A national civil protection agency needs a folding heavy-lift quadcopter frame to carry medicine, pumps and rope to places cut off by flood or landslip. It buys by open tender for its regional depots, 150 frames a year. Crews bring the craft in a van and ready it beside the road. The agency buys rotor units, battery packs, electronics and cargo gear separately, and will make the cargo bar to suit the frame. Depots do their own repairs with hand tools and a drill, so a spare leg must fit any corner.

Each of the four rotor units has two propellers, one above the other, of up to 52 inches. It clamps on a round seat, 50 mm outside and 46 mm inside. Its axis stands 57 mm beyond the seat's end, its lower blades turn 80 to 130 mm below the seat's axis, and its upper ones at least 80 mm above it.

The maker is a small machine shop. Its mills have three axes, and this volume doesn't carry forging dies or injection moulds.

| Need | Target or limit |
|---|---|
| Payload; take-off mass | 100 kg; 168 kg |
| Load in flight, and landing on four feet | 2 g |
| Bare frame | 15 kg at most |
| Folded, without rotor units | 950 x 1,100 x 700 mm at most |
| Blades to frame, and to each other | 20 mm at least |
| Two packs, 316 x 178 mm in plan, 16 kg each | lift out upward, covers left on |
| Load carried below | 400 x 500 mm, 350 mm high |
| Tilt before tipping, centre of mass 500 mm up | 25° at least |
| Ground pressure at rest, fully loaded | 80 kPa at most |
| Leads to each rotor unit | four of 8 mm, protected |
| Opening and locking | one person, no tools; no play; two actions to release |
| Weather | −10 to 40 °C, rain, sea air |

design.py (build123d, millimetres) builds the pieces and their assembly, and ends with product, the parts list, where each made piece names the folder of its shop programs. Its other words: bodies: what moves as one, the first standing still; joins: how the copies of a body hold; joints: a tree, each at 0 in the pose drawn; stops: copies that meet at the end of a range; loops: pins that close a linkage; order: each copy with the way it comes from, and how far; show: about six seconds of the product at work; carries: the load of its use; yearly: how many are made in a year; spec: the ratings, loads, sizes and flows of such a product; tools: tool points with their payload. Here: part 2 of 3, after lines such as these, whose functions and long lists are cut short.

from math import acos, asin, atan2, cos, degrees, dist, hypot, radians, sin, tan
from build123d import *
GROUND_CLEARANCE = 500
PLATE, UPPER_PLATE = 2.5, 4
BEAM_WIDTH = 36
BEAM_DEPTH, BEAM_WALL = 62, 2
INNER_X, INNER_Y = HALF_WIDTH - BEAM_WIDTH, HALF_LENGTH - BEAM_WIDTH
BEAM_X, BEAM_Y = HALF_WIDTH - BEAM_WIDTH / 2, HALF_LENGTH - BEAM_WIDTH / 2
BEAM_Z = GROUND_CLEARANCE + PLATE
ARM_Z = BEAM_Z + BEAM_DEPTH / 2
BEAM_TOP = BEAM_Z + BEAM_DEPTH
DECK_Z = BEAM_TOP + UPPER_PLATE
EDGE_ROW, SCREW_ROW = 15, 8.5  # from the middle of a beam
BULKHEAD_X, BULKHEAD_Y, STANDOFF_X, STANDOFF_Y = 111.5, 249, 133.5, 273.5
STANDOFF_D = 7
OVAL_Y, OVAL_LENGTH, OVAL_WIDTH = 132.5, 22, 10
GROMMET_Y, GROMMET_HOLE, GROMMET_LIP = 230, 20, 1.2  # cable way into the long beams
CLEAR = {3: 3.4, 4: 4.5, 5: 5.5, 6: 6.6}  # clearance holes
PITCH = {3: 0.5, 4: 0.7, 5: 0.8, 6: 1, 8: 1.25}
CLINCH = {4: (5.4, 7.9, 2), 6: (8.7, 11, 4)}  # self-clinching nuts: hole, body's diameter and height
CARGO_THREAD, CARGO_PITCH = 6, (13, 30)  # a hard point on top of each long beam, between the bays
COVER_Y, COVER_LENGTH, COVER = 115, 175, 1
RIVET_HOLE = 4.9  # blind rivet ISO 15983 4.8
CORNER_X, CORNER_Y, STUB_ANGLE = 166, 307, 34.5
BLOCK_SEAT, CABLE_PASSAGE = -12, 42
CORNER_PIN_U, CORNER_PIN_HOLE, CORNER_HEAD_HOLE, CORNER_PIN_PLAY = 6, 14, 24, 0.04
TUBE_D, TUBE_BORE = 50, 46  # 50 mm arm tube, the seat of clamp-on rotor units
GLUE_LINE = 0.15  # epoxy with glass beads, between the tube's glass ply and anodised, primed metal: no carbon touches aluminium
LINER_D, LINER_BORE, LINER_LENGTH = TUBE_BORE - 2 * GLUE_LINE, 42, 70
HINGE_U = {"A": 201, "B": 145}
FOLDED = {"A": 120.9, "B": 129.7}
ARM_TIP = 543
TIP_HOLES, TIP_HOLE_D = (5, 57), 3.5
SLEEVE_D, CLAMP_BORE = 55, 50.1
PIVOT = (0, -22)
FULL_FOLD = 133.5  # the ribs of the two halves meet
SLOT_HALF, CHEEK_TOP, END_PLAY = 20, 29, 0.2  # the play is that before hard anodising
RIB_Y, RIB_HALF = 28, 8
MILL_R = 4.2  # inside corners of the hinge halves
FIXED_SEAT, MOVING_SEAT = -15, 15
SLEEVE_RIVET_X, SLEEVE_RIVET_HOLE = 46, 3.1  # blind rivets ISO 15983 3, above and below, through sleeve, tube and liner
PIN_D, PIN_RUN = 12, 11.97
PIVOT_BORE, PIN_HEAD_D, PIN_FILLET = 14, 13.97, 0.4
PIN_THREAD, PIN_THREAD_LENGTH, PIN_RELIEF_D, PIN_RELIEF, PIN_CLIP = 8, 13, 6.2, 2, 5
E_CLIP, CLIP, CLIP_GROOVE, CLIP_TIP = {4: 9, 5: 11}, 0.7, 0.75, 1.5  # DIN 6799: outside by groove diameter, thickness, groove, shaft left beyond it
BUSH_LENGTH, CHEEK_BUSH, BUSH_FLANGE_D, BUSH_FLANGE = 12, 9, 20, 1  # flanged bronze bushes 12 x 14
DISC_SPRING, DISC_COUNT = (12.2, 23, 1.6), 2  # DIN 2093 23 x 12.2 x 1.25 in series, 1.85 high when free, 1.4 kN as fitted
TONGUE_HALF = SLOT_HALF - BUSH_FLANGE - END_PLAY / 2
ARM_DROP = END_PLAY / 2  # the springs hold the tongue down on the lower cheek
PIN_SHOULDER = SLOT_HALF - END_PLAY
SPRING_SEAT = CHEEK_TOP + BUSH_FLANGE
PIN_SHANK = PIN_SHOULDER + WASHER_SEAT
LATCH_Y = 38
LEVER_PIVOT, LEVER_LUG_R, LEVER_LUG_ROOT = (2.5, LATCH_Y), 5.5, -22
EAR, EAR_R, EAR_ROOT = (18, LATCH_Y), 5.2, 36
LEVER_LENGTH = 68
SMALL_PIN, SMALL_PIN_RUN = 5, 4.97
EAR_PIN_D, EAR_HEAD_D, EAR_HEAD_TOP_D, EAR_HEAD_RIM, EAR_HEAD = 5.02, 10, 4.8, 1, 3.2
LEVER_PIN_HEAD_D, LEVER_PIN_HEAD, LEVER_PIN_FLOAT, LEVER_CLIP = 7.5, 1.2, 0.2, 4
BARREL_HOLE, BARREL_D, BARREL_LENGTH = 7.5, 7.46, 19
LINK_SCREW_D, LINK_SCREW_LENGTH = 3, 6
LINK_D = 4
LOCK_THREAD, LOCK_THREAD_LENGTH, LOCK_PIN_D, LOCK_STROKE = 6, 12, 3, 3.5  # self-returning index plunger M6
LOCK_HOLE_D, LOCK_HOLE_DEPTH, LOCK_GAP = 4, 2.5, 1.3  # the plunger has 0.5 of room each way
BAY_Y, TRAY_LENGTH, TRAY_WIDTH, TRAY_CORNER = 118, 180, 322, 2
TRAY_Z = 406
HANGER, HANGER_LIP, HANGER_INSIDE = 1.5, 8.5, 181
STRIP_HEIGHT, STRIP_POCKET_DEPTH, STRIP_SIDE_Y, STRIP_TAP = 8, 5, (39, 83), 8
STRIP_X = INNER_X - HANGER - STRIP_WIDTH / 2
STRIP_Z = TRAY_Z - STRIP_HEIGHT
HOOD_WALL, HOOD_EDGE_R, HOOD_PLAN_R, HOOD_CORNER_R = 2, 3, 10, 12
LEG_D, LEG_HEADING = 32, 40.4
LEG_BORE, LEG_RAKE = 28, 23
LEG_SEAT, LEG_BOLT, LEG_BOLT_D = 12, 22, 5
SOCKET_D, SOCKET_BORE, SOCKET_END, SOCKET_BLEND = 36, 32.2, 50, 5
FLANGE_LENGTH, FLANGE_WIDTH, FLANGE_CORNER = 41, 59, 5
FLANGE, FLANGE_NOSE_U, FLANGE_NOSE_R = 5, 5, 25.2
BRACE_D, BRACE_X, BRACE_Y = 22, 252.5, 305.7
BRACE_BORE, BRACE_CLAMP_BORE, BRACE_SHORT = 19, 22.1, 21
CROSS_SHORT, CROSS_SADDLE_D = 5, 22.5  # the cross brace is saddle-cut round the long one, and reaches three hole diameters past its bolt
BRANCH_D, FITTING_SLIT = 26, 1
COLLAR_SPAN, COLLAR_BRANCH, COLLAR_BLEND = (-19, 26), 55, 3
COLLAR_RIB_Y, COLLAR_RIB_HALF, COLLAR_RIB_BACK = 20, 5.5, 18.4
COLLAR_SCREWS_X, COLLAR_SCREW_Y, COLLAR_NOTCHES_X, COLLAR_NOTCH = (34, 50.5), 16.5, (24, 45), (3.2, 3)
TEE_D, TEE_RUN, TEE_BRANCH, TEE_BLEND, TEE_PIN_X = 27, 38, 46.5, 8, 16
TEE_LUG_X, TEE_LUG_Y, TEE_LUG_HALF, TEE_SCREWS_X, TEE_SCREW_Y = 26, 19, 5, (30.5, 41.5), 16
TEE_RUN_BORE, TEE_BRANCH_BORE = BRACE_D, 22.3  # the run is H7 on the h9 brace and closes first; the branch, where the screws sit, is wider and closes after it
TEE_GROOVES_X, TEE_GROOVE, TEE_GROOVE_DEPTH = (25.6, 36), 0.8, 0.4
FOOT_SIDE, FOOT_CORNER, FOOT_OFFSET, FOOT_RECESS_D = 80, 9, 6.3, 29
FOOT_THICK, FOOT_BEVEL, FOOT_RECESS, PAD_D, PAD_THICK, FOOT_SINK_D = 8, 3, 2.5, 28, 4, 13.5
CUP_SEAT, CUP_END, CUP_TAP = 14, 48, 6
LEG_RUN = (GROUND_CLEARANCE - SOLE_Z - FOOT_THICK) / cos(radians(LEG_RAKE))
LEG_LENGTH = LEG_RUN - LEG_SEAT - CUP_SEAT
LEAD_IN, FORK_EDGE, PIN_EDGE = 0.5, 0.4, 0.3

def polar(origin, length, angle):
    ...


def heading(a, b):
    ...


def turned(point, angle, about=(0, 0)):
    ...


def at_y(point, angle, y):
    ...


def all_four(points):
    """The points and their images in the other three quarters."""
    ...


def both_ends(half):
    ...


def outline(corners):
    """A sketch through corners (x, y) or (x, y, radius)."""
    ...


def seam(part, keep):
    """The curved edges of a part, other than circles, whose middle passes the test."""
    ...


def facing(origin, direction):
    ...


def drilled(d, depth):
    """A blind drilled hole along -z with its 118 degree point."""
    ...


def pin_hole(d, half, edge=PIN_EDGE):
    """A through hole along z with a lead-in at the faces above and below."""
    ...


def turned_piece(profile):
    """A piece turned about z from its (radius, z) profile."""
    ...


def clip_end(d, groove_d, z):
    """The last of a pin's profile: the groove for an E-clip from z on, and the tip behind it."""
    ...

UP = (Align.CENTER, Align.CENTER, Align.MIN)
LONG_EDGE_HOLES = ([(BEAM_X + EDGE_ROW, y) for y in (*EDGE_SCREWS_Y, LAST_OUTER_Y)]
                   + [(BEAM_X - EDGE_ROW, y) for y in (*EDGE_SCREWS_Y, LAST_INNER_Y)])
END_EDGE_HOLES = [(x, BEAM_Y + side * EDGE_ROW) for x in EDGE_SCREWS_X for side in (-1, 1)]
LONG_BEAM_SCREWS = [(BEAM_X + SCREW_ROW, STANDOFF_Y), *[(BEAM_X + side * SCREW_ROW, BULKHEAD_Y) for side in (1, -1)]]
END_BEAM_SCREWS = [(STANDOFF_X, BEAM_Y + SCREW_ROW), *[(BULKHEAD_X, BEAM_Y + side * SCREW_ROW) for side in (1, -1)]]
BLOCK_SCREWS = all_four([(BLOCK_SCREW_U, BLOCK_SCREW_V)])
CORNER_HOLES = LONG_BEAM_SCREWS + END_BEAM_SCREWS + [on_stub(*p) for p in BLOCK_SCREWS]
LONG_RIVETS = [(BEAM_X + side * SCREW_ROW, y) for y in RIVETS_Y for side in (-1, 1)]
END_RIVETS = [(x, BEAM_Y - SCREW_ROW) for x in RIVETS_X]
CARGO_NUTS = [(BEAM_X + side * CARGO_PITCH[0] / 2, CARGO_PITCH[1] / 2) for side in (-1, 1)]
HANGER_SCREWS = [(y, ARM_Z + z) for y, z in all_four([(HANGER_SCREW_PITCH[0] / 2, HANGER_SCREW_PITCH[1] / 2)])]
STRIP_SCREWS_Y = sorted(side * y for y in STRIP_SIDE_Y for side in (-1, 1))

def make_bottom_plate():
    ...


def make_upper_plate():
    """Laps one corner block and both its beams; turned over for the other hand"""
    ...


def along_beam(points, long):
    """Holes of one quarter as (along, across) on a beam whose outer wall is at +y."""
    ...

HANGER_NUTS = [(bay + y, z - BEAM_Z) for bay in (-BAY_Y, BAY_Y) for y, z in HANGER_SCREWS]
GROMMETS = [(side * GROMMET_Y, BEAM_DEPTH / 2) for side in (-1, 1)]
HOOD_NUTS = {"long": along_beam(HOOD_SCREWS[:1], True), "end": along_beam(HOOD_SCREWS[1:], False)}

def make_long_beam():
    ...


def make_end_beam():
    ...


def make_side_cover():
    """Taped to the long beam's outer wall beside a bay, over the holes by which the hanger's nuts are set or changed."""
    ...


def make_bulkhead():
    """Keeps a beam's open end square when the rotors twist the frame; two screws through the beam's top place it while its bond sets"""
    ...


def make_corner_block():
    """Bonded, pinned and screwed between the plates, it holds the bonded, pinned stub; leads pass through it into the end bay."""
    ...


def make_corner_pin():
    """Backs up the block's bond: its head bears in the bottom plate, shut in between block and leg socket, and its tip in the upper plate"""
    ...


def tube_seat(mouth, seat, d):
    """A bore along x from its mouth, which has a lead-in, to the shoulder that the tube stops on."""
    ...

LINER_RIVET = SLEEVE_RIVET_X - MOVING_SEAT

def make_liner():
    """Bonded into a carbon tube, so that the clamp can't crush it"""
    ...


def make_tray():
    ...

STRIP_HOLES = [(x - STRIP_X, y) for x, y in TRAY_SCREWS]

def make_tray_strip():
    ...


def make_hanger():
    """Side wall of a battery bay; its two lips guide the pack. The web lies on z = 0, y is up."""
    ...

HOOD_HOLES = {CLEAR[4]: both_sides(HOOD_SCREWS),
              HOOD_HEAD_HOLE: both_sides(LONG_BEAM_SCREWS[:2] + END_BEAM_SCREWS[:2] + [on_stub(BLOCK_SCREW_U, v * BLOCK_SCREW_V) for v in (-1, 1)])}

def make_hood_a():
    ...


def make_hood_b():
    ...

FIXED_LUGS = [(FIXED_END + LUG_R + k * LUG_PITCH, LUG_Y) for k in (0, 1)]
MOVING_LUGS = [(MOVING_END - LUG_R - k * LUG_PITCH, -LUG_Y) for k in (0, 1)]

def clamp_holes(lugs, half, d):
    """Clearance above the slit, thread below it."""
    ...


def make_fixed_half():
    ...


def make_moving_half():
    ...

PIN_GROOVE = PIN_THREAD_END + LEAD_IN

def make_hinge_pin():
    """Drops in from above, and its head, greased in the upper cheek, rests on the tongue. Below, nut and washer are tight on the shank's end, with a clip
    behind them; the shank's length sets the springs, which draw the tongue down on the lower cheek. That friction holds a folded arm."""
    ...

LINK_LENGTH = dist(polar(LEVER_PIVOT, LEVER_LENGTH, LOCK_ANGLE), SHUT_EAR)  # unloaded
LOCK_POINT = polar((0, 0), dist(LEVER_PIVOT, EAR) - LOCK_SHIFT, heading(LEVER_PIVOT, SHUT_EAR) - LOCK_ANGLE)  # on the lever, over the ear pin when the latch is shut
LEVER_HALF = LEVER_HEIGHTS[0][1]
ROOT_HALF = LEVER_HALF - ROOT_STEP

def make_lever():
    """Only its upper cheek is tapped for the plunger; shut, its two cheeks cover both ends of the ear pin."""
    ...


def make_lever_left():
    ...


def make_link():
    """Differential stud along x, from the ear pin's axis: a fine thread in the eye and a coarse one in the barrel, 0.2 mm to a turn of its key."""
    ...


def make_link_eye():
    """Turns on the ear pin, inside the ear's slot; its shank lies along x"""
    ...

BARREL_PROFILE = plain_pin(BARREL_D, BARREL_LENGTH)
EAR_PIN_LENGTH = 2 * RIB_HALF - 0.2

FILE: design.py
EAR_PIN_PROFILE = [(EAR_PIN_D / 2 - LEAD_IN, -EAR_PIN_LENGTH), (EAR_PIN_D / 2, LEAD_IN - EAR_PIN_LENGTH), (EAR_PIN_D / 2, 0, LEAD_IN),
                   (EAR_HEAD_D / 2, 0), (EAR_HEAD_D / 2, EAR_HEAD_RIM), (EAR_HEAD_TOP_D / 2, EAR_HEAD)]
LEVER_PIN_GRIP = 2 * ROOT_HALF + LEVER_PIN_FLOAT
LEVER_PIN_PROFILE = [(LEVER_PIN_HEAD_D / 2, -LEVER_PIN_HEAD), (LEVER_PIN_HEAD_D / 2, 0), (SMALL_PIN_RUN / 2, 0), *clip_end(SMALL_PIN_RUN, LEVER_CLIP, LEVER_PIN_GRIP)]


def make_barrel():
    """The link's nut; a set screw in its top locks the link once the latch is set."""
    with BuildPart() as part:
        add(turned_piece(BARREL_PROFILE))
        with Locations(Plane.YZ):
            Hole(LINK_D / 2)
        Cylinder(LINK_SCREW_D / 2, BARREL_LENGTH / 2, align=UP, mode=Mode.SUBTRACT)
    return part.part


def make_ear_pin():
    """Pressed in from above down to its head. As the lever shuts, the plunger rides up the head's cone and drops into its hole."""
    with BuildPart() as part:
        add(turned_piece(EAR_PIN_PROFILE))
        with Locations((0, 0, EAR_HEAD)):
            add(drilled(LOCK_HOLE_D, LOCK_HOLE_DEPTH), mode=Mode.SUBTRACT)
    return part.part


def make_lever_pin():
    with BuildPart() as part:
        add(turned_piece(LEVER_PIN_PROFILE))
    return part.part


# ---------------------------------------------------------------- undercarriage
LEG_SKEW = LEG_HEADING - STUB_ANGLE
LEG_WAY = Vector(*polar((0, 0), sin(radians(LEG_RAKE)), LEG_HEADING), -cos(radians(LEG_RAKE)))  # down the leg at +x, +y
COLLAR_RUN = (BRACE_X - CORNER_X) / LEG_WAY.X
COLLAR_Y, BRACE_Z = CORNER_Y + COLLAR_RUN * LEG_WAY.Y, GROUND_CLEARANCE + COLLAR_RUN * LEG_WAY.Z
COLLAR_ANGLE = degrees(acos(LEG_WAY.Y))  # between leg and long brace
COLLAR_TURN = degrees(atan2(cos(radians(LEG_HEADING)), cos(radians(LEG_RAKE)) * sin(radians(LEG_HEADING))))  # from the leg's bolts to the collar's back
LONG_BRACE, CROSS_BRACE = 2 * round(COLLAR_Y - BRACE_SHORT), 2 * (BRACE_X - CROSS_SHORT)


def socket_plane(hand):
    """z along the leg, x along its cross bolt, in the socket's own coordinates."""
    return Plane.XY.rotated((0, LEG_RAKE, 0)).rotated((0, 0, hand * LEG_SKEW))


def flange_sketch():
    with BuildSketch(mode=Mode.PRIVATE) as plan:
        RectangleRounded(FLANGE_LENGTH, FLANGE_WIDTH, FLANGE_CORNER)
        with Locations((FLANGE_NOSE_U, 0)):
            Circle(FLANGE_NOSE_R)
        fillet([v for v in plan.vertices() if abs(dist((v.X, v.Y), (FLANGE_NOSE_U, 0)) - FLANGE_NOSE_R) < 0.001 and v.Y], MILL_R)
    return plan.sketch


def leg_socket_form():
    with BuildPart(mode=Mode.PRIVATE) as part:
        with BuildSketch():
            Rectangle(2 * FLANGE_WIDTH, 2 * FLANGE_WIDTH)
        extrude(amount=FLANGE)
        with BuildSketch(socket_plane(1).offset(SOCKET_END)):
            Circle(SOCKET_D / 2)
        extrude(amount=-SOCKET_END - SOCKET_D / 2)
        split(bisect_by=Plane.XY)
        fillet(seam(part.part, lambda p: abs(p.Z - FLANGE) < 0.01), SOCKET_BLEND)
    return part.part


def make_leg_socket_right():
    with BuildPart() as part:
        add(leg_socket_form())
        with BuildSketch():
            Rectangle(3 * FLANGE_WIDTH, 3 * FLANGE_WIDTH)
            add(flange_sketch(), mode=Mode.SUBTRACT)
        extrude(amount=FLANGE + 1, mode=Mode.SUBTRACT)
        with Locations(socket_plane(1).location * Rot(0, -90, 0)):
            add(tube_seat(SOCKET_END, LEG_SEAT, SOCKET_BORE), mode=Mode.SUBTRACT)
        with Locations(socket_plane(1).location * Location((0, 0, LEG_SEAT + LEG_BOLT), (0, 90, 0))):
            Hole(CLEAR[LEG_BOLT_D] / 2, SOCKET_D)
        with Locations(*BLOCK_SCREWS):
            Hole(CLEAR[4] / 2, FLANGE + 1)
    return part.part


def make_leg_socket_left():
    with BuildPart() as part:
        add(mirror(make_leg_socket_right(), about=Plane.XZ, mode=Mode.PRIVATE))
    return part.part


LEG_RIVETS = [facing((*polar((0, 0), LEG_D / 2, hand * COLLAR_TURN), COLLAR_RUN - LEG_SEAT), (*polar((0, 0), 1, hand * COLLAR_TURN), 0)) for hand in (-1, 1)]


def make_leg():
    """One leg serves both hands, so it has two holes for the collar's rivet."""
    with BuildPart() as part:
        with BuildSketch():
            Circle(LEG_D / 2)
            Circle(LEG_BORE / 2, mode=Mode.SUBTRACT)
        extrude(amount=LEG_LENGTH)
        with Locations(*[facing((0, 0, z), (1, 0, 0)) for z in (LEG_BOLT, LEG_LENGTH - LEG_BOLT)]):
            Hole(CLEAR[LEG_BOLT_D] / 2)
        with Locations(*LEG_RIVETS):
            Hole(RIVET_HOLE / 2, LEG_D / 2)
    return part.part


RING_WAY = Vector(*polar((0, 0), 1, COLLAR_ANGLE), 0)  # up the leg, in the collar's coordinates
COLLAR_SCREWS = both_ends([(x, COLLAR_SCREW_Y) for x in COLLAR_SCREWS_X])


def on_ring(along, across):
    return polar(polar((0, 0), along, COLLAR_ANGLE), across, COLLAR_ANGLE - 90)


RING_BACK = facing((*on_ring(0, -SOCKET_D / 2), 0), (*on_ring(0, -1), 0))


def collar_rib_sketch():
    low, high = COLLAR_SPAN
    flank = on_ring(low, COLLAR_RIB_BACK)
    return outline([on_ring(low, 0), flank, (*at_y(flank, COLLAR_ANGLE, -COLLAR_RIB_Y), COLLAR_BLEND), (COLLAR_BRANCH, -COLLAR_RIB_Y, 2), (COLLAR_BRANCH, COLLAR_RIB_Y, 2),
                    (*at_y(on_ring(high, 0), COLLAR_ANGLE - 90, COLLAR_RIB_Y), 8), on_ring(high, 0)])


def collar_form():
    with BuildPart(mode=Mode.PRIVATE) as part:
        with BuildSketch(Plane(origin=RING_WAY * COLLAR_SPAN[0], x_dir=(*on_ring(0, -1), 0), z_dir=RING_WAY)):
            Circle(SOCKET_D / 2)
        extrude(amount=COLLAR_SPAN[1] - COLLAR_SPAN[0])
        with BuildSketch(Plane.YZ):
            Circle(BRANCH_D / 2)
        extrude(amount=COLLAR_BRANCH)
        fillet(seam(part.part, lambda p: True), COLLAR_BLEND)
        extrude(collar_rib_sketch(), COLLAR_RIB_HALF, both=True)
    return part.part


def make_leg_collar():
    """Oblique tee, slit on the brace's side: four screws close it on the brace, and a rivet in its back holds it on the leg."""
    with BuildPart() as part:
        add(collar_form())
        with Locations(Rot(0, 0, COLLAR_ANGLE)):
            add(tube_seat(COLLAR_SPAN[1], COLLAR_SPAN[0] - 1, SOCKET_BORE), mode=Mode.SUBTRACT)
        add(tube_seat(COLLAR_BRANCH, 0, BRACE_CLAMP_BORE), mode=Mode.SUBTRACT)
        width, depth = COLLAR_NOTCH
        with BuildSketch():
            with Locations(*[(x, -COLLAR_RIB_Y) for x in COLLAR_NOTCHES_X]):
                SlotOverall(2 * depth, width, rotation=90)
        extrude(amount=COLLAR_RIB_HALF, both=True, mode=Mode.SUBTRACT)
        far = 2 * COLLAR_BRANCH
        extrude(outline([on_ring(-far, 0), on_ring(-far, far), on_ring(far, far), on_ring(far, 0)]), FITTING_SLIT / 2, both=True, mode=Mode.SUBTRACT)
        add(clamp_holes(COLLAR_SCREWS, COLLAR_RIB_HALF, 3), mode=Mode.SUBTRACT)
        with Locations(RING_BACK):
            Hole(RIVET_HOLE / 2, SOCKET_D / 2)
    return part.part


TEE_SCREWS = both_ends([(x, TEE_SCREW_Y) for x in TEE_SCREWS_X])


def tee_form():
    with BuildPart(mode=Mode.PRIVATE) as part:
        with BuildSketch(Plane(origin=(0, -TEE_RUN, 0), x_dir=(-1, 0, 0), z_dir=(0, 1, 0))):
            Circle(TEE_D / 2)
        extrude(amount=2 * TEE_RUN)
        with BuildSketch(Plane.YZ):
            Circle(BRANCH_D / 2)
        extrude(amount=TEE_BRANCH)
        fillet(seam(part.part, lambda p: True), TEE_BLEND)
        Box(4 * TEE_BRANCH, TEE_RUN, 2 * TEE_D, mode=Mode.INTERSECT)
        extrude(outline(both_ends([(TEE_LUG_X, TEE_LUG_Y), (TEE_BRANCH, TEE_LUG_Y)])), TEE_LUG_HALF, both=True)
    return part.part


def make_brace_tee():
    """Slit through the branch and into the run: its four screws close it on both braces, and a bolt pins the cross brace."""
    with BuildPart() as part:
        add(tee_form())
        with Locations(Plane.XZ):
            Hole(TEE_RUN_BORE / 2)
        add(tube_seat(TEE_BRANCH, 0, TEE_BRANCH_BORE), mode=Mode.SUBTRACT)
        for x in TEE_GROOVES_X:
            with BuildSketch(Plane.YZ.offset(x)):
                Circle(TEE_RUN)
                Circle(BRANCH_D / 2 - TEE_GROOVE_DEPTH, mode=Mode.SUBTRACT)
            extrude(amount=TEE_GROOVE / 2, both=True, mode=Mode.SUBTRACT)
        Box(2 * TEE_BRANCH, 2 * TEE_RUN, FITTING_SLIT, align=(Align.MIN, Align.CENTER, Align.CENTER), mode=Mode.SUBTRACT)
        add(clamp_holes(TEE_SCREWS, TEE_LUG_HALF, 3), mode=Mode.SUBTRACT)
        with Locations((TEE_PIN_X, 0)):
            Hole(CLEAR[3] / 2)
    return part.part


CUP_SOLE = Plane.XY.rotated((0, LEG_RAKE, 0))  # the face that stands on the foot plate


def make_foot_cup():
    """Takes the leg's end; z runs up the leg"""
    with BuildPart() as part:
        with BuildSketch(Plane.XY.offset(CUP_END)):
            Circle(SOCKET_D / 2)
        extrude(amount=-CUP_END - SOCKET_D / 2)
        split(bisect_by=CUP_SOLE)
        with Locations(Rot(0, -90, 0)):
            add(tube_seat(CUP_END, CUP_SEAT, SOCKET_BORE), mode=Mode.SUBTRACT)
        with Locations(facing((0, 0, CUP_SEAT + LEG_BOLT), (1, 0, 0))):
            Hole(CLEAR[LEG_BOLT_D] / 2)
        with Locations(CUP_SOLE):
            Hole(CUP_TAP / 2, CUP_SEAT + CUP_TAP)
    return part.part


def foot_sketch():
    with BuildSketch(mode=Mode.PRIVATE) as plan:
        with Locations((-FOOT_OFFSET, 0)):
            RectangleRounded(FOOT_SIDE, FOOT_SIDE, FOOT_CORNER)
    return plan.sketch


def make_foot_plate():
    with BuildPart() as part:
        extrude(foot_sketch(), FOOT_THICK)
        chamfer(part.edges().group_by(Axis.Z)[-1], FOOT_BEVEL)
        Hole(FOOT_RECESS_D / 2, FOOT_RECESS)
        with Locations(facing((0, 0, FOOT_RECESS), (0, 0, -1))):
            CounterSinkHole(CLEAR[CUP_TAP] / 2, FOOT_SINK_D / 2, counter_sink_angle=90)
    return part.part


# ---------------------------------------------------------------- bought parts
BUTTON_HEAD = {3: (5.7, 1.65, 2), 4: (7.6, 2.2, 2.5)}  # ISO 7380: head diameter, height, key
CAP_HEAD = {3: (5.5, 3, 2.5), 4: (7, 4, 3), 5: (8.5, 5, 4)}  # ISO 4762
LOCKNUT = {3: (5.5, 2.4, 4), 5: (8, 4.7, 6.2), 8: (13, 6.8, 9.2)}  # ISO 10511: across flats, hexagon's height, height
THIN_NUT = (10, 3)  # ISO 4035 M6
WASHER_M8 = (8.4, 16, 1.6)  # ISO 7089
BLIND_RIVET = {RIVET_HOLE: (9, 1.2, 6.5), SLEEVE_RIVET_HOLE: (6, 0.9, 4.1)}  # ISO 15983, by the hole: head's diameter and height, upset end
RIVET_SAG = 0.1  # an upset end meets the hollow of a tube so much deeper than the wall is thick
BUSH_BORE = PIN_D + 0.02


def keyed_screw(profile, key, depth):
    with BuildPart() as part:
        add(turned_piece(profile))
        with BuildSketch(Plane.XY.offset(profile[-1][1])):
            RegularPolygon(key / 2, 6, major_radius=False)
        extrude(amount=-depth, mode=Mode.SUBTRACT)
    return part.part


def shank(d, length):
    return [(0.38 * d, -length), (d / 2, 0.12 * d - length)]


def make_button_screw(d, length):
    across, high, key = BUTTON_HEAD[d]
    dome = [(across / 2, 0), (across / 2, 0.15 * high), (0.45 * across, 0.4 * high), (0.6 * key, high)]
    return keyed_screw([*shank(d, length), (d / 2, 0), *dome], key, 0.6 * high)


def make_cap_screw(d, length):
    across, high, key = CAP_HEAD[d]
    return keyed_screw([*shank(d, length), (d / 2, 0), (across / 2, 0), (across / 2, 0.9 * high), (0.45 * across, high)], key, 0.55 * high)


def make_countersunk_screw(d, length):
    return keyed_screw([*shank(d, length), (d / 2, -0.62 * d), (1.12 * d, 0)], 2 * d / 3, 0.44 * d)


def make_set_screw(d, length):
    return keyed_screw([*shank(d, length), (d / 2, 0)], d / 2, 0.5 * d)


def make_nut(d, flats, hexagon, height):
    with BuildPart() as part:
        with BuildSketch():
            RegularPolygon(flats / 2, 6, major_radius=False)
        extrude(amount=hexagon)
        if height > hexagon:
            with Locations((0, 0, hexagon)):
                Cone(0.47 * flats, 0.4 * flats, height - hexagon, align=UP)
        Hole(d / 2)
    return part.part


def make_ring(bore, outside, length):
    with BuildPart() as part:
        Cylinder(outside / 2, length, align=UP)
        Hole(bore / 2)
    return part.part


def make_clinch_nut(d):
    hole, body, high = CLINCH[d]
    with BuildPart() as part:
        add(turned_piece([(hole / 2, -0.9), (hole / 2, 0), (body / 2, 0), (body / 2, high)]))
        Hole(d / 2)
    return part.part


def make_rivet(d, grip):
    """As set: it fills its hole, and its far end is upset."""
    head, high, upset = BLIND_RIVET[d]
    with BuildPart() as part:
        add(turned_piece([(0.53 * d, -grip - 0.8 * d), (upset / 2, -grip - 0.3 * d), (upset / 2, -grip), (d / 2, -grip), (d / 2, 0), (head / 2, 0), (head / 2, high / 4), (0.4 * d, high)]))
        with Locations((0, 0, high)):
            Hole(0.3 * d, grip)
    return part.part


def make_bush(length):
    with BuildPart() as part:
        add(turned_piece([(PIVOT_BORE / 2 - PIN_EDGE, BUSH_FLANGE - length), (PIVOT_BORE / 2, BUSH_FLANGE - length + PIN_EDGE), (PIVOT_BORE / 2, 0),
                          (BUSH_FLANGE_D / 2, 0), (BUSH_FLANGE_D / 2, BUSH_FLANGE - PIN_EDGE), (BUSH_FLANGE_D / 2 - PIN_EDGE, BUSH_FLANGE)]))
        with Locations((0, 0, BUSH_FLANGE - length / 2)):
            add(pin_hole(BUSH_BORE, length / 2), mode=Mode.SUBTRACT)
    return part.part


def make_e_clip(groove_d):
    with BuildPart() as part:
        with BuildSketch():
            Circle(E_CLIP[groove_d] / 2)
            Circle(groove_d / 2, mode=Mode.SUBTRACT)
            Rectangle(E_CLIP[groove_d], 0.84 * groove_d, align=(Align.MIN, Align.CENTER), mode=Mode.SUBTRACT)
        extrude(amount=CLIP)
    return part.part


def make_pad():
    with BuildPart() as part:
        add(turned_piece([(0.42 * PAD_D, -PAD_THICK), (PAD_D / 2, -PAD_THICK / 2), (PAD_D / 2, 0)]))
    return part.part


def make_grommet(length, width, wall):
    """Closed by a skin until a lead is pushed through it."""
    with BuildPart() as part:
        for by, z, high in ((GROMMET_LIP, -GROMMET_LIP, GROMMET_LIP), (0, 0, wall), (GROMMET_LIP, wall, GROMMET_LIP), (-GROMMET_LIP, 0, wall + GROMMET_LIP)):
            with BuildSketch(Plane.XY.offset(z)):
                if length > width:
                    SlotOverall(length + 2 * by, width + 2 * by, rotation=90)
                else:
                    Circle(width / 2 + by)
            extrude(amount=high, mode=Mode.ADD if by >= 0 else Mode.SUBTRACT)
    return part.part


PLUNGER_FLATS, PLUNGER_HEXAGON, PLUNGER_KNOB_D, PLUNGER_KNOB = 6, 4.5, 12, 10
PLUNGER_TOP, PLUNGER_COLLAR = LOCK_THREAD_LENGTH + PLUNGER_HEXAGON, 5  # from the end of its thread


def make_plunger_body():
    with BuildPart() as part:
        Cylinder(LOCK_THREAD / 2, LOCK_THREAD_LENGTH, align=UP)
        with BuildSketch(Plane.XY.offset(LOCK_THREAD_LENGTH)):
            RegularPolygon(PLUNGER_FLATS / 2, 6, major_radius=False)
        extrude(amount=PLUNGER_HEXAGON)
        Hole((LOCK_PIN_D + 0.06) / 2)
        with Locations((0, 0, PLUNGER_COLLAR)):
            Cylinder(2.1, LOCK_STROKE + 1, align=UP, mode=Mode.SUBTRACT)
    return part.part


def make_plunger_pin():
    pin, knob, top = LOCK_PIN_D / 2, PLUNGER_KNOB_D / 2, PLUNGER_TOP + PLUNGER_KNOB
    with BuildPart() as part:
        add(turned_piece([(pin - LEAD_IN, -LOCK_STROKE), (pin, LEAD_IN - LOCK_STROKE), (pin, PLUNGER_COLLAR), (2.05, PLUNGER_COLLAR), (2.05, PLUNGER_COLLAR + 1), (pin, PLUNGER_COLLAR + 1),
                          (pin, PLUNGER_TOP), (3.6, PLUNGER_TOP), (4, top - 5), (knob, top - 3), (knob, top - 1), (knob - 1, top)]))
    return part.part


def make_carbon_tube(d, bore, length, pins=(), tip_holes=(), saddles=()):
    """Roll-wrapped tube along x, as the tube maker cuts and drills it; pins and saddles are (x, diameter) of upright and level cross cuts."""
    with BuildPart() as part:
        with BuildSketch(Plane.YZ):
            Circle(d / 2)
            Circle(bore / 2, mode=Mode.SUBTRACT)
        extrude(amount=length)
        chamfer(part.edges().filter_by(GeomType.CIRCLE).group_by(SortBy.RADIUS)[-1], LEAD_IN)
        for x, hole in pins:
            with Locations((x, 0)):
                Hole(hole / 2)
        for x, saddle in saddles:
            with Locations(facing((x, 0, 0), (0, 1, 0))):
                Cylinder(saddle / 2, 2 * d, mode=Mode.SUBTRACT)
        for back in tip_holes:
            with Locations(*[facing((length - back, 0, 0), (0, 1, side)) for side in (-1, 1)]):
                Hole(TIP_HOLE_D / 2)
    return part.part


def stub_length(end):
    return HINGE_U[end] + FIXED_SEAT - BLOCK_SEAT


def make_stub_tube(end):
    return make_carbon_tube(TUBE_D, TUBE_BORE, stub_length(end), [(CORNER_PIN_U - BLOCK_SEAT, CORNER_PIN_HOLE + 2 * GLUE_LINE), (stub_length(end) - LINER_RIVET, SLEEVE_RIVET_HOLE)])


def make_arm_tube(end):
    return make_carbon_tube(TUBE_D, TUBE_BORE, ARM_TIP - MOVING_SEAT, [(LINER_RIVET, SLEEVE_RIVET_HOLE)], TIP_HOLES if end == "B" else ())


def make_cross_brace():
    first = TEE_PIN_X - CROSS_SHORT
    return make_carbon_tube(BRACE_D, BRACE_BORE, CROSS_BRACE, [(x, CLEAR[3]) for x in (first, CROSS_BRACE - first)],
                            saddles=[(x, CROSS_SADDLE_D) for x in (-CROSS_SHORT, CROSS_BRACE + CROSS_SHORT)])


# ---------------------------------------------------------------- where everything sits
def linkage(fold):
    """The ear's and the barrel's place, and the lever's and link's angle, with the arm folded so far."""
    ear = turned(EAR, -fold, PIVOT)
    span = dist(LEVER_PIVOT, ear)
    lever = heading(LEVER_PIVOT, ear) + degrees(acos((LEVER_LENGTH ** 2 + span ** 2 - LINK_LENGTH ** 2) / (2 * LEVER_LENGTH * span)))
    barrel = polar(LEVER_PIVOT, LEVER_LENGTH, lever)
    return ear, barrel, lever, heading(ear, barrel) % 360


LEVER_WIDEST = max(linkage(tenths / 10)[2] for tenths in range(10 * round(FULL_FOLD)))  # the link then points at the hinge pin
LATCH_AJAR = 2  # degrees of the arm, where the hand takes over at the lever

DEAD_CENTRE = degrees((dist(LEVER_PIVOT, EAR) + LINK_LENGTH - LEVER_LENGTH) / (LATCH_Y - PIVOT[1]))  # the most that the toggle presses the arm on


def way(place, *direction):
    """A direction of a placed piece in the product's axes."""
    return Plane(place).x_dir * direction[0] + Plane(place).y_dir * direction[1] + Plane(place).z_dir * direction[2]


def upright(place, z, up=1):
    """The same spot and heading, z above the arms' plane, with its axis up or down whichever way the corner is turned over."""
    return Plane(origin=(place.position.X, place.position.Y, ARM_Z + z), x_dir=Plane(place).x_dir, z_dir=(0, 0, up)).location


ALONG_X, AGAINST_X, OVER = Rot(0, 90, 0), Rot(0, -90, 0), Rot(180, 0, 0)


class Corner:
    """The places of one corner's pieces. Opposite hands use the same pieces turned over, and all four latches are pinned to their arms."""

    def __init__(self, number, name, sx, sy):
        self.number, self.name, self.end, self.sx, self.sy, self.hand = number, name, name[0], sx, sy, sx * sy
        self.fold = FOLDED[self.end]
        root, out = Vector(sx * CORNER_X, sy * CORNER_Y, GROUND_CLEARANCE), self.mirrored(Vector(*polar((0, 0), 1, STUB_ANGLE), 0))
        self.block = Plane(origin=(root.X, root.Y, ARM_Z), x_dir=out, z_dir=(0, 0, self.hand)).location
        self.fixed = self.block * Pos(HINGE_U[self.end], 0)
        self.pivot = self.fixed * Pos(*PIVOT)
        self.moving = self.pivot * Rot(0, 0, -self.fold) * Pos(-PIVOT[0], -PIVOT[1], -self.hand * ARM_DROP)
        ear, barrel, self.lever_angle, self.link_angle = linkage(self.fold)
        self.lever = self.fixed * Pos(*LEVER_PIVOT) * Rot(0, 0, self.lever_angle)
        self.link = self.fixed * Pos(*ear) * Rot(0, 0, self.link_angle)
        self.barrel = self.link * Pos(LINK_LENGTH, 0)
        self.lever_pin = upright(self.lever, ROOT_HALF, -1)
        self.hinge_pin = upright(self.pivot, PIN_SHOULDER, -1)
        self.plunger = upright(self.lever * Pos(*LOCK_POINT), RIB_HALF + EAR_HEAD + LOCK_GAP)
        self.socket = Plane(origin=root, x_dir=out, z_dir=(0, 0, -1)).location
        down = self.mirrored(LEG_WAY)
        self.leg = self.socket * socket_plane(-self.hand).location * Pos(0, 0, LEG_SEAT)
        self.cup = self.leg * Pos(0, 0, LEG_RUN - LEG_SEAT) * OVER
        self.foot = Plane(origin=root + down * LEG_RUN - Vector(0, 0, FOOT_THICK), x_dir=out, z_dir=(0, 0, 1)).location
        self.collar = Plane(origin=root + down * COLLAR_RUN, x_dir=(0, -sy, 0), z_dir=Vector(0, -sy, 0).cross(-down)).location
        self.tee = Plane(origin=(sx * BRACE_X, sy * BRACE_Y, BRACE_Z), x_dir=(-sx, 0, 0), z_dir=(0, 0, 1)).location
        self.plate = Plane(origin=(0, 0, BEAM_TOP if self.hand > 0 else DECK_Z), x_dir=(sx, 0, 0), z_dir=(0, 0, self.hand)).location
        self.strip = Pos(sx * STRIP_X, sy * BAY_Y, STRIP_Z) * Rot(0, 0, 0 if sx > 0 else 180)
        self.hanger = Plane(origin=(sx * INNER_X, sy * BAY_Y, STRIP_Z), x_dir=(0, -sx, 0), z_dir=(-sx, 0, 0)).location

    def mirrored(self, v):
        return Vector(self.sx * v.X, self.sy * v.Y, v.Z)


CORNERS = [Corner(1, "A1", -1, -1), Corner(2, "A2", 1, -1), Corner(3, "B1", -1, 1), Corner(4, "B2", 1, 1)]
LONG_BEAMS = [Pos(sx * BEAM_X, 0, BEAM_Z) * Rot(0, 0, -90 * sx) for sx in (-1, 1)]
END_BEAMS = [Pos(0, sy * BEAM_Y, BEAM_Z) * Rot(0, 0, 90 - 90 * sy) for sy in (-1, 1)]
HOODS = [Pos(0, 0, DECK_Z) * Rot(0, 0, angle) for angle in (180, 0)]
EDGE_SCREWS = all_four(LONG_EDGE_HOLES + END_EDGE_HOLES)
STANDOFFS = all_four([LONG_BEAM_SCREWS[0], END_BEAM_SCREWS[0]])
LOWER_SCREWS = STANDOFFS + all_four(LONG_BEAM_SCREWS[1:] + END_BEAM_SCREWS[1:])
BULKHEADS = [place * Plane.YZ.offset(side * at).location for places, at in ((LONG_BEAMS, BULKHEAD_Y), (END_BEAMS, BULKHEAD_X)) for place in places for side in (-1, 1)]
PLATE_RIVETS = [c.mirrored(Vector(x, y, DECK_Z)) for c in CORNERS for x, y in LONG_RIVETS + END_RIVETS]
COVERS = [place * Pos(side * COVER_Y, BEAM_WIDTH / 2, BEAM_DEPTH / 2) * Rot(-90, 0, 0) for place in LONG_BEAMS for side in (-1, 1)]
INSIDE_WALL, INSIDE_TOP = BEAM_WALL - BEAM_WIDTH / 2, BEAM_DEPTH - BEAM_WALL

if __name__ == "__main__":
    long_beam, end_beam, bulkhead, block, upper_plate = make_long_beam(), make_end_beam(), make_bulkhead(), make_corner_block(), make_upper_plate()
    hanger, strip, tray, liner, corner_pin = make_hanger(), make_tray_strip(), make_tray(), make_liner(), make_corner_pin()
    fixed_half, moving_half, hinge_pin = make_fixed_half(), make_moving_half(), make_hinge_pin()
    lever, lever_left, side_cover = make_lever(), make_lever_left(), make_side_cover()
    link, eye, barrel, ear_pin, lever_pin = make_link(), make_link_eye(), make_barrel(), make_ear_pin(), make_lever_pin()
    socket_left, socket_right, leg = make_leg_socket_left(), make_leg_socket_right(), make_leg()
    collar, tee, cup, foot = make_leg_collar(), make_brace_tee(), make_foot_cup(), make_foot_plate()
    stubs, arms = {end: make_stub_tube(end) for end in "AB"}, {end: make_arm_tube(end) for end in "AB"}
    long_brace, cross_brace = make_carbon_tube(BRACE_D, BRACE_BORE, LONG_BRACE), make_cross_brace()
    m3x8, m4x8, m4x12 = (make_button_screw(*size) for size in ((3, 8), (4, 8), (4, 12)))
    fitting_screw, clamp_screw, leg_bolt = make_cap_screw(3, 10), make_cap_screw(4, 16), make_cap_screw(5, 45)
    brace_bolt, foot_screw = make_button_screw(3, 35), make_countersunk_screw(6, 16)
    nuts, lock_nut, link_screw = {d: make_nut(d, *size) for d, size in LOCKNUT.items()}, make_nut(LOCK_THREAD, *THIN_NUT, 0), make_set_screw(LINK_SCREW_D, LINK_SCREW_LENGTH)
    standoff, clinch_nut, cargo_nut = make_ring(4, STANDOFF_D, INSIDE_TOP), make_clinch_nut(4), make_clinch_nut(CARGO_THREAD)
    plate_rivet, collar_rivet = make_rivet(RIVET_HOLE, UPPER_PLATE + BEAM_WALL), make_rivet(RIVET_HOLE, (SOCKET_D - LEG_BORE) / 2 + 4 * RIVET_SAG)
    stub_rivet, arm_rivet = (make_rivet(SLEEVE_RIVET_HOLE, top - LINER_BORE / 2 + RIVET_SAG) for top in (CHEEK_TOP, SLEEVE_D / 2))
    bush, cheek_bush, hinge_clip = make_bush(BUSH_LENGTH), make_bush(CHEEK_BUSH), make_e_clip(PIN_CLIP)
    washer, disc_spring = make_ring(*WASHER_M8), make_ring(*DISC_SPRING)
    oval_grommet, round_grommet = make_grommet(OVAL_LENGTH, OVAL_WIDTH, PLATE), make_grommet(GROMMET_HOLE, GROMMET_HOLE, BEAM_WALL)
    plunger_body, plunger_pin, lever_clip, pad = make_plunger_body(), make_plunger_pin(), make_e_clip(LEVER_CLIP), make_pad()
    bolt_places = [(c.leg * Pos(0, 0, LEG_BOLT) * AGAINST_X) for c in CORNERS] + [(c.cup * Pos(0, 0, CUP_SEAT + LEG_BOLT) * ALONG_X) for c in CORNERS]

    assembly = Compound(children=[
        Pos(0, 0, GROUND_CLEARANCE) * make_bottom_plate(),  # Bottom plate-1
        *[place * long_beam for place in LONG_BEAMS],  # Long beam
        *[place * end_beam for place in END_BEAMS],  # End beam
        *[place * bulkhead for place in BULKHEADS],  # Bulkhead
        *[c.block * block for c in CORNERS],  # Corner block
        *[c.plate * upper_plate for c in CORNERS],  # Upper plate
        *[upright(c.block * Pos(CORNER_PIN_U, 0), -BEAM_DEPTH / 2) * corner_pin for c in CORNERS],  # Corner pin
        *[Pos(point) * plate_rivet for point in PLATE_RIVETS],  # Plate rivet
        *[Pos(x, y, BEAM_Z) * standoff for x, y in STANDOFFS],  # Standoff
        *[Pos(x, y, GROUND_CLEARANCE) * OVER * m3x8 for x, y in EDGE_SCREWS],  # Edge screw
        *[Pos(x, y, GROUND_CLEARANCE) * OVER * m4x12 for x, y in LOWER_SCREWS],  # Lower screw
        *[Pos(x, y, DECK_Z) * m4x12 for x, y in all_four(CORNER_HOLES)],  # Upper screw
        *[Pos(x, y, GROUND_CLEARANCE) * oval_grommet for x, y in all_four([(BEAM_X, OVAL_Y)])],  # Oval grommet
        *[place * Pos(x, -BEAM_WIDTH / 2, z) * Rot(-90, 0, 0) * round_grommet for place in LONG_BEAMS for x, z in GROMMETS],  # Round grommet
        *[place * Pos(x, INSIDE_WALL, z) * Rot(-90, 0, 0) * clinch_nut for place in LONG_BEAMS for x, z in HANGER_NUTS],  # Hanger nut
        *[place * Pos(x, y, INSIDE_TOP) * OVER * clinch_nut for kind, places in (("long", LONG_BEAMS), ("end", END_BEAMS)) for place in places for x, y in HOOD_NUTS[kind]],  # Hood nut
        *[place * Pos(x, y, INSIDE_TOP) * OVER * cargo_nut for place in LONG_BEAMS for x, y in along_beam(CARGO_NUTS, True)],  # Cargo nut
        *[place * side_cover for place in COVERS],  # Side cover

        *[c.hanger * hanger for c in CORNERS],  # Bay hanger
        *[c.strip * strip for c in CORNERS],  # Tray strip
        *[Pos(0, sy * BAY_Y, TRAY_Z) * tray for sy in (-1, 1)],  # Tray
        *[c.hanger * Pos(y, z - STRIP_Z, HANGER) * m4x8 for c in CORNERS for y, z in HANGER_SCREWS],  # Hanger screw
        *[c.hanger * Pos(y, STRIP_HEIGHT / 2, 0) * OVER * m3x8 for c in CORNERS for y in STRIP_SCREWS_Y],  # Strip screw
        *[c.strip * Pos(x, y, STRIP_HEIGHT + PLATE) * m3x8 for c in CORNERS for x, y in STRIP_HOLES],  # Tray screw
        HOODS[0] * make_hood_a(),  # Hood A-1
        HOODS[1] * make_hood_b(),  # Hood B-1
        *[place * Pos(x, y, HOOD_WALL) * m4x12 for place in HOODS for x, y in HOOD_HOLES[CLEAR[4]]],  # Hood screw

        *[c.block * Pos(BLOCK_SEAT, 0) * stubs["A"] for c in CORNERS[:2]],  # Stub tube A
        *[c.block * Pos(BLOCK_SEAT, 0) * stubs["B"] for c in CORNERS[2:]],  # Stub tube B
        *[c.moving * Pos(MOVING_SEAT, 0) * arms["A"] for c in CORNERS[:2]],  # Arm tube A
        *[c.moving * Pos(MOVING_SEAT, 0) * arms["B"] for c in CORNERS[2:]],  # Arm tube B
        *[c.fixed * Pos(FIXED_SEAT, 0) * AGAINST_X * liner for c in CORNERS],  # Tube liner
        *[c.moving * Pos(MOVING_SEAT, 0) * ALONG_X * liner for c in CORNERS],  # Tube liner
        *[c.fixed * fixed_half for c in CORNERS],  # Fixed hinge half
        *[c.moving * moving_half for c in CORNERS],  # Moving hinge half
        *[c.fixed * Pos(x, y, RIB_HALF) * clamp_screw for c in CORNERS for x, y in FIXED_LUGS],  # Stub clamp screw
        *[c.moving * Pos(x, y, RIB_HALF) * clamp_screw for c in CORNERS for x, y in MOVING_LUGS],  # Arm clamp screw
        *[upright(c.fixed * Pos(-SLEEVE_RIVET_X, 0), up * CHEEK_TOP, up) * stub_rivet for c in CORNERS for up in (-1, 1)],  # Stub rivet
        *[upright(c.moving * Pos(SLEEVE_RIVET_X, 0), up * SLEEVE_D / 2 - ARM_DROP, up) * arm_rivet for c in CORNERS for up in (-1, 1)],  # Arm rivet
        *[upright(c.pivot, up * TONGUE_HALF - ARM_DROP, up) * bush for c in CORNERS for up in (-1, 1)],  # Hinge bush
        *[upright(c.pivot, -CHEEK_TOP, -1) * cheek_bush for c in CORNERS],  # Cheek bush
        *[c.hinge_pin * hinge_pin for c in CORNERS],  # Hinge pin
        *[upright(c.pivot, -SPRING_SEAT - k * DISC_SPRING[2], -1) * disc_spring for c in CORNERS for k in range(DISC_COUNT)],  # Disc spring
        *[c.hinge_pin * Pos(0, 0, PIN_SHANK) * washer for c in CORNERS],  # Hinge washer
        *[c.hinge_pin * Pos(0, 0, PIN_SHANK + WASHER_M8[2]) * nuts[8] for c in CORNERS],  # Hinge nut
        *[c.hinge_pin * Pos(0, 0, PIN_GROOVE + (CLIP_GROOVE - CLIP) / 2) * hinge_clip for c in CORNERS],  # Hinge clip

        *[c.lever * lever for c in CORNERS if c.hand > 0],  # Latch lever
        *[c.lever * lever_left for c in CORNERS if c.hand < 0],  # Latch lever left
        *[c.link * link for c in CORNERS],  # Latch link
        *[c.link * eye for c in CORNERS],  # Link eye
        *[upright(c.barrel, 0) * barrel for c in CORNERS],  # Barrel pin
        *[upright(c.barrel, LINK_D / 2 + LINK_SCREW_LENGTH) * link_screw for c in CORNERS],  # Link screw
        *[upright(c.link, RIB_HALF - ARM_DROP) * ear_pin for c in CORNERS],  # Ear pin
        *[c.lever_pin * lever_pin for c in CORNERS],  # Lever pin
        *[c.lever_pin * Pos(0, 0, LEVER_PIN_GRIP + (CLIP_GROOVE - CLIP) / 2) * lever_clip for c in CORNERS],  # Lever clip
        *[c.plunger * plunger_body for c in CORNERS],  # Lock body
        *[c.plunger * plunger_pin for c in CORNERS],  # Lock pin
        *[upright(c.plunger, LEVER_HALF) * lock_nut for c in CORNERS],  # Lock nut

        *[c.socket * socket_left for c in CORNERS if c.hand > 0],  # Leg socket left
        *[c.socket * socket_right for c in CORNERS if c.hand < 0],  # Leg socket right
        *[c.socket * Pos(u, v, FLANGE) * clamp_screw for c in CORNERS for u, v in BLOCK_SCREWS],  # Flange screw
        *[c.leg * leg for c in CORNERS],  # Leg
        *[place * Pos(0, 0, SOCKET_D / 2) * leg_bolt for place in bolt_places],  # Leg bolt
        *[place * OVER * Pos(0, 0, SOCKET_D / 2) * nuts[5] for place in bolt_places],  # Leg nut
        *[c.collar * collar for c in CORNERS],  # Leg collar
        *[c.collar * Pos(x, y, COLLAR_RIB_HALF) * fitting_screw for c in CORNERS for x, y in COLLAR_SCREWS],  # Collar screw
        *[c.collar * RING_BACK.location * collar_rivet for c in CORNERS],  # Collar rivet
        *[c.tee * tee for c in CORNERS],  # Brace tee
        *[c.tee * Pos(x, y, TEE_LUG_HALF) * fitting_screw for c in CORNERS for x, y in TEE_SCREWS],  # Tee screw
        *[c.tee * OVER * Pos(TEE_PIN_X, 0, BRANCH_D / 2) * brace_bolt for c in CORNERS],  # Brace bolt
        *[c.tee * Pos(TEE_PIN_X, 0, BRANCH_D / 2) * nuts[3] for c in CORNERS],  # Brace nut
        *[Pos(sx * BRACE_X, -LONG_BRACE / 2, BRACE_Z) * Rot(0, 0, 90) * long_brace for sx in (-1, 1)],  # Long brace
        *[Pos(-CROSS_BRACE / 2, sy * BRACE_Y, BRACE_Z) * cross_brace for sy in (-1, 1)],  # Cross brace
        *[c.cup * cup for c in CORNERS],  # Foot cup
        *[c.foot * foot for c in CORNERS],  # Foot plate
        *[c.foot * Pos(0, 0, FOOT_RECESS) * OVER * foot_screw for c in CORNERS],  # Foot screw
        *[c.foot * Pos(0, 0, FOOT_RECESS) * pad for c in CORNERS],  # Foot pad
    ])


# ---------------------------------------------------------------- the product
def copies(name, first, last=None):
    return [f"{name}-{k}" for k in range(first, (last or first) + 1)]


def share(name, c, each=1):
    """The copies of a piece that belong to one corner."""
    return copies(name, (c.number - 1) * each + 1, c.number * each)


def one(name, c):
    return f"{name}-{c.number}"


def tube(name, c):
    return f"{name} {c.end}-{c.name[1]}"


def leg_socket(c):
    return f"Leg socket {'left' if c.hand > 0 else 'right'}-{1 if c.end == 'A' else 2}"


def latch_lever(c):
    return f"Latch lever{'' if c.hand > 0 else ' left'}-{1 if c.end == 'A' else 2}"


def made(folder, material, finish, **more):
    return {"folder": folder, "material": material, "finish": finish, **more}


def bought(name, finish="blackened steel", material="stainless steel", **more):
    return {"bought": name, "finish": finish, "material": material, **more}


def carbon(d, bore, length):
    grams = round(CARBON_DENSITY * 0.785 * (d ** 2 - bore ** 2) * length / 1000)
    return bought(f"roll-wrapped 3K carbon fibre tube {d} x {bore} x {length:g}, glass ply in and on its ends, ground h9", "#242424 plastic", material="carbon fibre", grams=grams)


def thread(d, start, end, male=False, pitch=None):
    return {"male": male, "d": d, "pitch": pitch or PITCH[d], "from": list(start), "to": list(end)}


def put(names, direction, travel):
    return {"put": [names] if isinstance(names, str) else names, "from": list(direction), "travel": travel}


def group(name, steps, direction, travel):
    return [{"group": name, "steps": steps}, put("@" + name, direction, travel)]


ABOVE, BELOW = (0, 0, 1), (0, 0, -1)
CARBON_DENSITY, GRAVITY = 1.55, 9.81
TAKE_OFF_KG, PAYLOAD_KG, BATTERY_KG, LOAD_FACTOR = 168, 100, 16, 2
ROTOR_THRUST = round(LOAD_FACTOR * TAKE_OFF_KG * GRAVITY / 4)
ROTOR_X = 600  # from the hinge: a rotor unit's socket takes the tube's end, and its motors stand beyond it
HARD_POINTS = {beam: [sx * BEAM_X, 0, BEAM_TOP] for beam, sx in zip(copies("Long beam", 1, 2), (-1, 1))}
GREY, DARK, BLACK = (f"{shade} anodised aluminium" for shade in ("#6e6e6e", "#555555", "#303030"))
STAINLESS = "stainless steel"
AL6061, AL6063, AL7075, AL5052 = "aluminium 6061-T6", "aluminium 6063-T6", "aluminium 7075-T6", "aluminium 5052-H32"
STAINLESS_420, ASA = "stainless steel 420", "ASA"
PLUNGER = "spring-loaded index plunger M6 x 12, self-returning, pin 3, stroke 3.5"


def fuselage_steps():
    steps = [{"put": ["Bottom plate-1"]}, put(copies("Oval grommet", 1, 4), BELOW, 10),
             put(copies("Standoff", 1, len(STANDOFFS)), ABOVE, 10), put(copies("Lower screw", 1, len(STANDOFFS)), BELOW, 20)]
    for c in CORNERS:
        out = way(c.block, 1, 0, 0)
        steps += group(f"corner {c.name}", [{"put": [one("Corner block", c)]}, put(tube("Stub tube", c), out, 100), put(one("Corner pin", c), BELOW, 70),
                                            put(one("Tube liner", c), out, 80)], ABOVE, 70)
        steps += [put(leg_socket(c), BELOW, 20), put(share("Flange screw", c, 4), BELOW, 70)]
    for k, place in enumerate(LONG_BEAMS):
        outward = way(place, 0, 1, 0)
        nuts = [hood_nuts(k, place), put(copies("Cargo nut", 4 * k + 1, 4 * k + 4), BELOW, 70), put(copies("Hanger nut", 8 * k + 1, 8 * k + 8), outward, 40)]
        steps += group(f"long beam {k + 1}", [{"put": [f"Long beam-{k + 1}"]}, *nuts, *bulkhead_steps(k, place), put(copies("Side cover", 2 * k + 1, 2 * k + 2), outward, 10),
                                              put(copies("Round grommet", 2 * k + 1, 2 * k + 2), -outward, 10)], ABOVE, 70)
    for k, place in enumerate(END_BEAMS):
        steps += group(f"end beam {k + 1}", [{"put": [f"End beam-{k + 1}"]}, hood_nuts(k + 2, place), *bulkhead_steps(k + 2, place)], ABOVE, 70)
    return steps + [put(copies("Edge screw", 1, len(EDGE_SCREWS)), BELOW, 15), put(copies("Lower screw", len(STANDOFFS) + 1, len(LOWER_SCREWS)), BELOW, 20),
                    put(copies("Upper plate", 1, 4), ABOVE, 10),
                    put(copies("Upper screw", 1, 4 * len(CORNER_HOLES)), ABOVE, 20), put(copies("Plate rivet", 1, len(PLATE_RIVETS)), ABOVE, 15)]


def hood_nuts(k, place):
    return {"put": copies("Hood nut", 2 * k + 1, 2 * k + 2), "path": [[0, 0, -10], list(way(place, 0, -SCREW_ROW, 0)), [0, 0, -BEAM_DEPTH]]}


def bulkhead_steps(k, place):
    return [put(f"Bulkhead-{2 * k + n}", way(place, side, 0, 0), 80) for n, side in ((1, -1), (2, 1))]


def bay_steps():
    steps = []
    for k, pair in enumerate((CORNERS[:2], CORNERS[2:])):
        bay = [{"put": [f"Tray-{k + 1}"]}]
        for c in pair:
            bay += [put(one("Tray strip", c), BELOW, 10), put(share("Tray screw", c, 6), ABOVE, 15),
                    put(one("Bay hanger", c), (c.sx, 0, 0), 15), put(share("Strip screw", c, 4), (c.sx, 0, 0), 15)]
        steps += group(f"bay {pair[0].end}", bay, BELOW, 80)
        steps += [put(share("Hanger screw", c, 4), (-c.sx, 0, 0), 15) for c in pair]
    return steps


def arm_steps(c):
    lower, upper = 2 * c.number - 1, 2 * c.number
    along, top, link = way(c.moving, 1, 0, 0), way(c.fixed, 0, 0, 1), way(c.link, -1, 0, 0)
    arm = [{"put": [one("Moving hinge half", c)]}, put(f"Hinge bush-{lower}", BELOW, 25), put(f"Hinge bush-{upper}", ABOVE, 25),
           *group(f"lined tube {c.name}", [{"put": [tube("Arm tube", c)]}, put(f"Tube liner-{c.number + 4}", -along, 80)], along, 80),
           put(share("Arm clamp screw", c, 2), top, 40), put(f"Arm rivet-{lower}", BELOW, 15), put(f"Arm rivet-{upper}", ABOVE, 15)]
    latch = [{"put": [latch_lever(c)]}, put(one("Barrel pin", c), ABOVE, 25),
             *group(f"link {c.name}", [{"put": [one("Latch link", c)]}, put(one("Link eye", c), link, 15)], link, 30), put(one("Link screw", c), ABOVE, 15),
             *group(f"plunger {c.name}", [{"put": [one("Lock body", c), one("Lock pin", c)]}, put(one("Lock nut", c), BELOW, 15)], ABOVE, 15)]
    fork = [{"put": [one("Fixed hinge half", c)]}, put(one("Cheek bush", c), BELOW, 15)]
    return [*group(f"fork {c.name}", fork, way(c.fixed, 1, 0, 0), 60), put(share("Stub clamp screw", c, 2), top, 40),
            put(f"Stub rivet-{lower}", BELOW, 15), put(f"Stub rivet-{upper}", ABOVE, 15), *group(f"arm {c.name}", arm, way(c.fixed, *polar((0, 0), 1, -STUB_ANGLE), 0), 60),
            put(one("Hinge pin", c), ABOVE, 85), *[put(spring, BELOW, 25) for spring in share("Disc spring", c, DISC_COUNT)],
            put(one("Hinge washer", c), BELOW, 20), put(one("Hinge nut", c), BELOW, 20), put(one("Hinge clip", c), way(c.fixed, -1, 0, 0), 12),
            *group(f"latch {c.name}", latch, way(c.lever, 0, 1, 0), 50), put(one("Ear pin", c), ABOVE, 40),
            put(one("Lever pin", c), ABOVE, 50), put(one("Lever clip", c), way(c.lever, -1, 0, 0), 12)]


def leg_steps():
    braces = []
    for k in (0, 1):
        ends = CORNERS[k::2]
        side = [{"put": [f"Long brace-{k + 1}"]}]
        for c in ends:
            side += [put(one("Brace tee", c), (0, c.sy, 0), 80), put(one("Leg collar", c), (0, c.sy, 0), 40)]
        braces += group(f"brace side {k + 1}", side, (1, 0, 0), 50) if k else side + [put(copies("Cross brace", 1, 2), (1, 0, 0), 50)]
    braces += [put(copies("Brace bolt", 1, 4), BELOW, 40), put(copies("Tee screw", 1, 16), ABOVE, 20), put(copies("Brace nut", 1, 4), ABOVE, 15)]
    steps = []
    for c in CORNERS:
        down = way(c.leg, 0, 0, 1)
        steps.append(put(one("Leg", c), down, 50 if c.number == 1 else COLLAR_RUN + 30))
        steps += [put(one("Leg bolt", c), way(c.leg, -1, 0, 0), 120), put(one("Leg nut", c), way(c.leg, 1, 0, 0), 12)]
        if c.number == 1:
            steps += group("braces", braces, down, LEG_RUN - COLLAR_RUN + 30)
    for c in CORNERS:
        foot = [{"put": [one("Foot cup", c)]}, put(one("Foot plate", c), BELOW, 10), put(one("Foot screw", c), BELOW, 20), put(one("Foot pad", c), BELOW, 10)]
        steps += [put(share("Collar screw", c, 4), way(c.collar, 0, 0, 1), 25), put(one("Collar rivet", c), way(c.collar, *RING_BACK.z_dir), 15),
                  *group(f"foot {c.name}", foot, way(c.leg, 0, 0, 1), 45),
                  put(f"Leg bolt-{c.number + 4}", way(c.cup, 1, 0, 0), 50), put(f"Leg nut-{c.number + 4}", way(c.cup, -1, 0, 0), 12)]
    return steps


def corner_bodies(c):
    arm = [one("Moving hinge half", c), tube("Arm tube", c), f"Tube liner-{c.number + 4}", one("Ear pin", c),
           *share("Arm clamp screw", c, 2), *share("Arm rivet", c, 2), *share("Hinge bush", c, 2)]
    return {f"arm {c.name}": arm, f"lever {c.name}": [latch_lever(c), one("Lock body", c), one("Lock nut", c)],
            f"link {c.name}": [one("Latch link", c), one("Link eye", c), one("Barrel pin", c), one("Link screw", c)], f"lock {c.name}": [one("Lock pin", c)]}


def corner_joins(c):
    """Stubs, liners, blocks and plates are bonded with epoxy. Rivet holes are run through together before riveting."""
    stub, arm = tube("Stub tube", c), tube("Arm tube", c)
    long_brace, cross_brace = f"Long brace-{c.name[1]}", f"Cross brace-{1 if c.end == 'A' else 2}"
    beams = [f"Long beam-{c.name[1]}", f"End beam-{1 if c.end == 'A' else 2}"]
    riveted = beams[:1] * len(LONG_RIVETS) + beams[1:] * len(END_RIVETS)
    return [[stub, one("Corner block", c), "glue"], [one("Cheek bush", c), one("Fixed hinge half", c), "press"],
            [one("Tube liner", c), stub, "glue"], [f"Tube liner-{c.number + 4}", arm, "glue"],
            [one("Fixed hinge half", c), stub, "clamp"], [one("Moving hinge half", c), arm, "clamp"],
            *[[bush, one("Moving hinge half", c), "press"] for bush in share("Hinge bush", c, 2)],
            [one("Ear pin", c), one("Moving hinge half", c), "press"], [one("Lever clip", c), one("Lever pin", c), "snap"], [one("Hinge clip", c), one("Hinge pin", c), "snap"],
            *[[one("Corner block", c), other, "glue"] for other in ("Bottom plate-1", one("Upper plate", c), one("Corner pin", c))],
            *[[one("Upper plate", c), beam, "glue"] for beam in beams],
            *[[rivet, beam, "stake"] for rivet, beam in zip(share("Plate rivet", c, len(riveted)), riveted)], [one("Collar rivet", c), one("Leg", c), "stake"],
            *[[rivet, one("Tube liner", c), "stake"] for rivet in share("Stub rivet", c, 2)],
            *[[rivet, f"Tube liner-{c.number + 4}", "stake"] for rivet in share("Arm rivet", c, 2)],
            [one("Leg collar", c), long_brace, "clamp"], [one("Brace tee", c), long_brace, "clamp"], [one("Brace tee", c), cross_brace, "clamp"],
            [one("Foot pad", c), one("Foot plate", c), "glue"], [one("Oval grommet", c), "Bottom plate-1", "snap"]]


BEAM_NAMES = copies("Long beam", 1, 2) + copies("End beam", 1, 2)
BEAM_JOINS = ([[beam, "Bottom plate-1", "glue"] for beam in BEAM_NAMES]
              + [[bulkhead, BEAM_NAMES[k // 2], "glue"] for k, bulkhead in enumerate(copies("Bulkhead", 1, 8))]
              + [[nut, BEAM_NAMES[k // 8], "press"] for k, nut in enumerate(copies("Hanger nut", 1, 16))]
              + [[nut, BEAM_NAMES[k // 2], "press"] for k, nut in enumerate(copies("Hood nut", 1, 8))]
              + [[nut, BEAM_NAMES[k // 4], "press"] for k, nut in enumerate(copies("Cargo nut", 1, 8))]
              + [[cover, BEAM_NAMES[k // 2], "glue"] for k, cover in enumerate(copies("Side cover", 1, 4))]
              + [[grommet, BEAM_NAMES[k // 2], "snap"] for k, grommet in enumerate(copies("Round grommet", 1, 4))])


def hinge(name, on, moves, place, c, **more):
    """Every hinge of a corner counts positive the way its arm opens."""
    return {"name": f"{name} {c.name}", "type": "hinge", "on": on, "moves": f"{moves} {c.name}", "at": list(place.position), "axis": [0, 0, c.hand], **more}
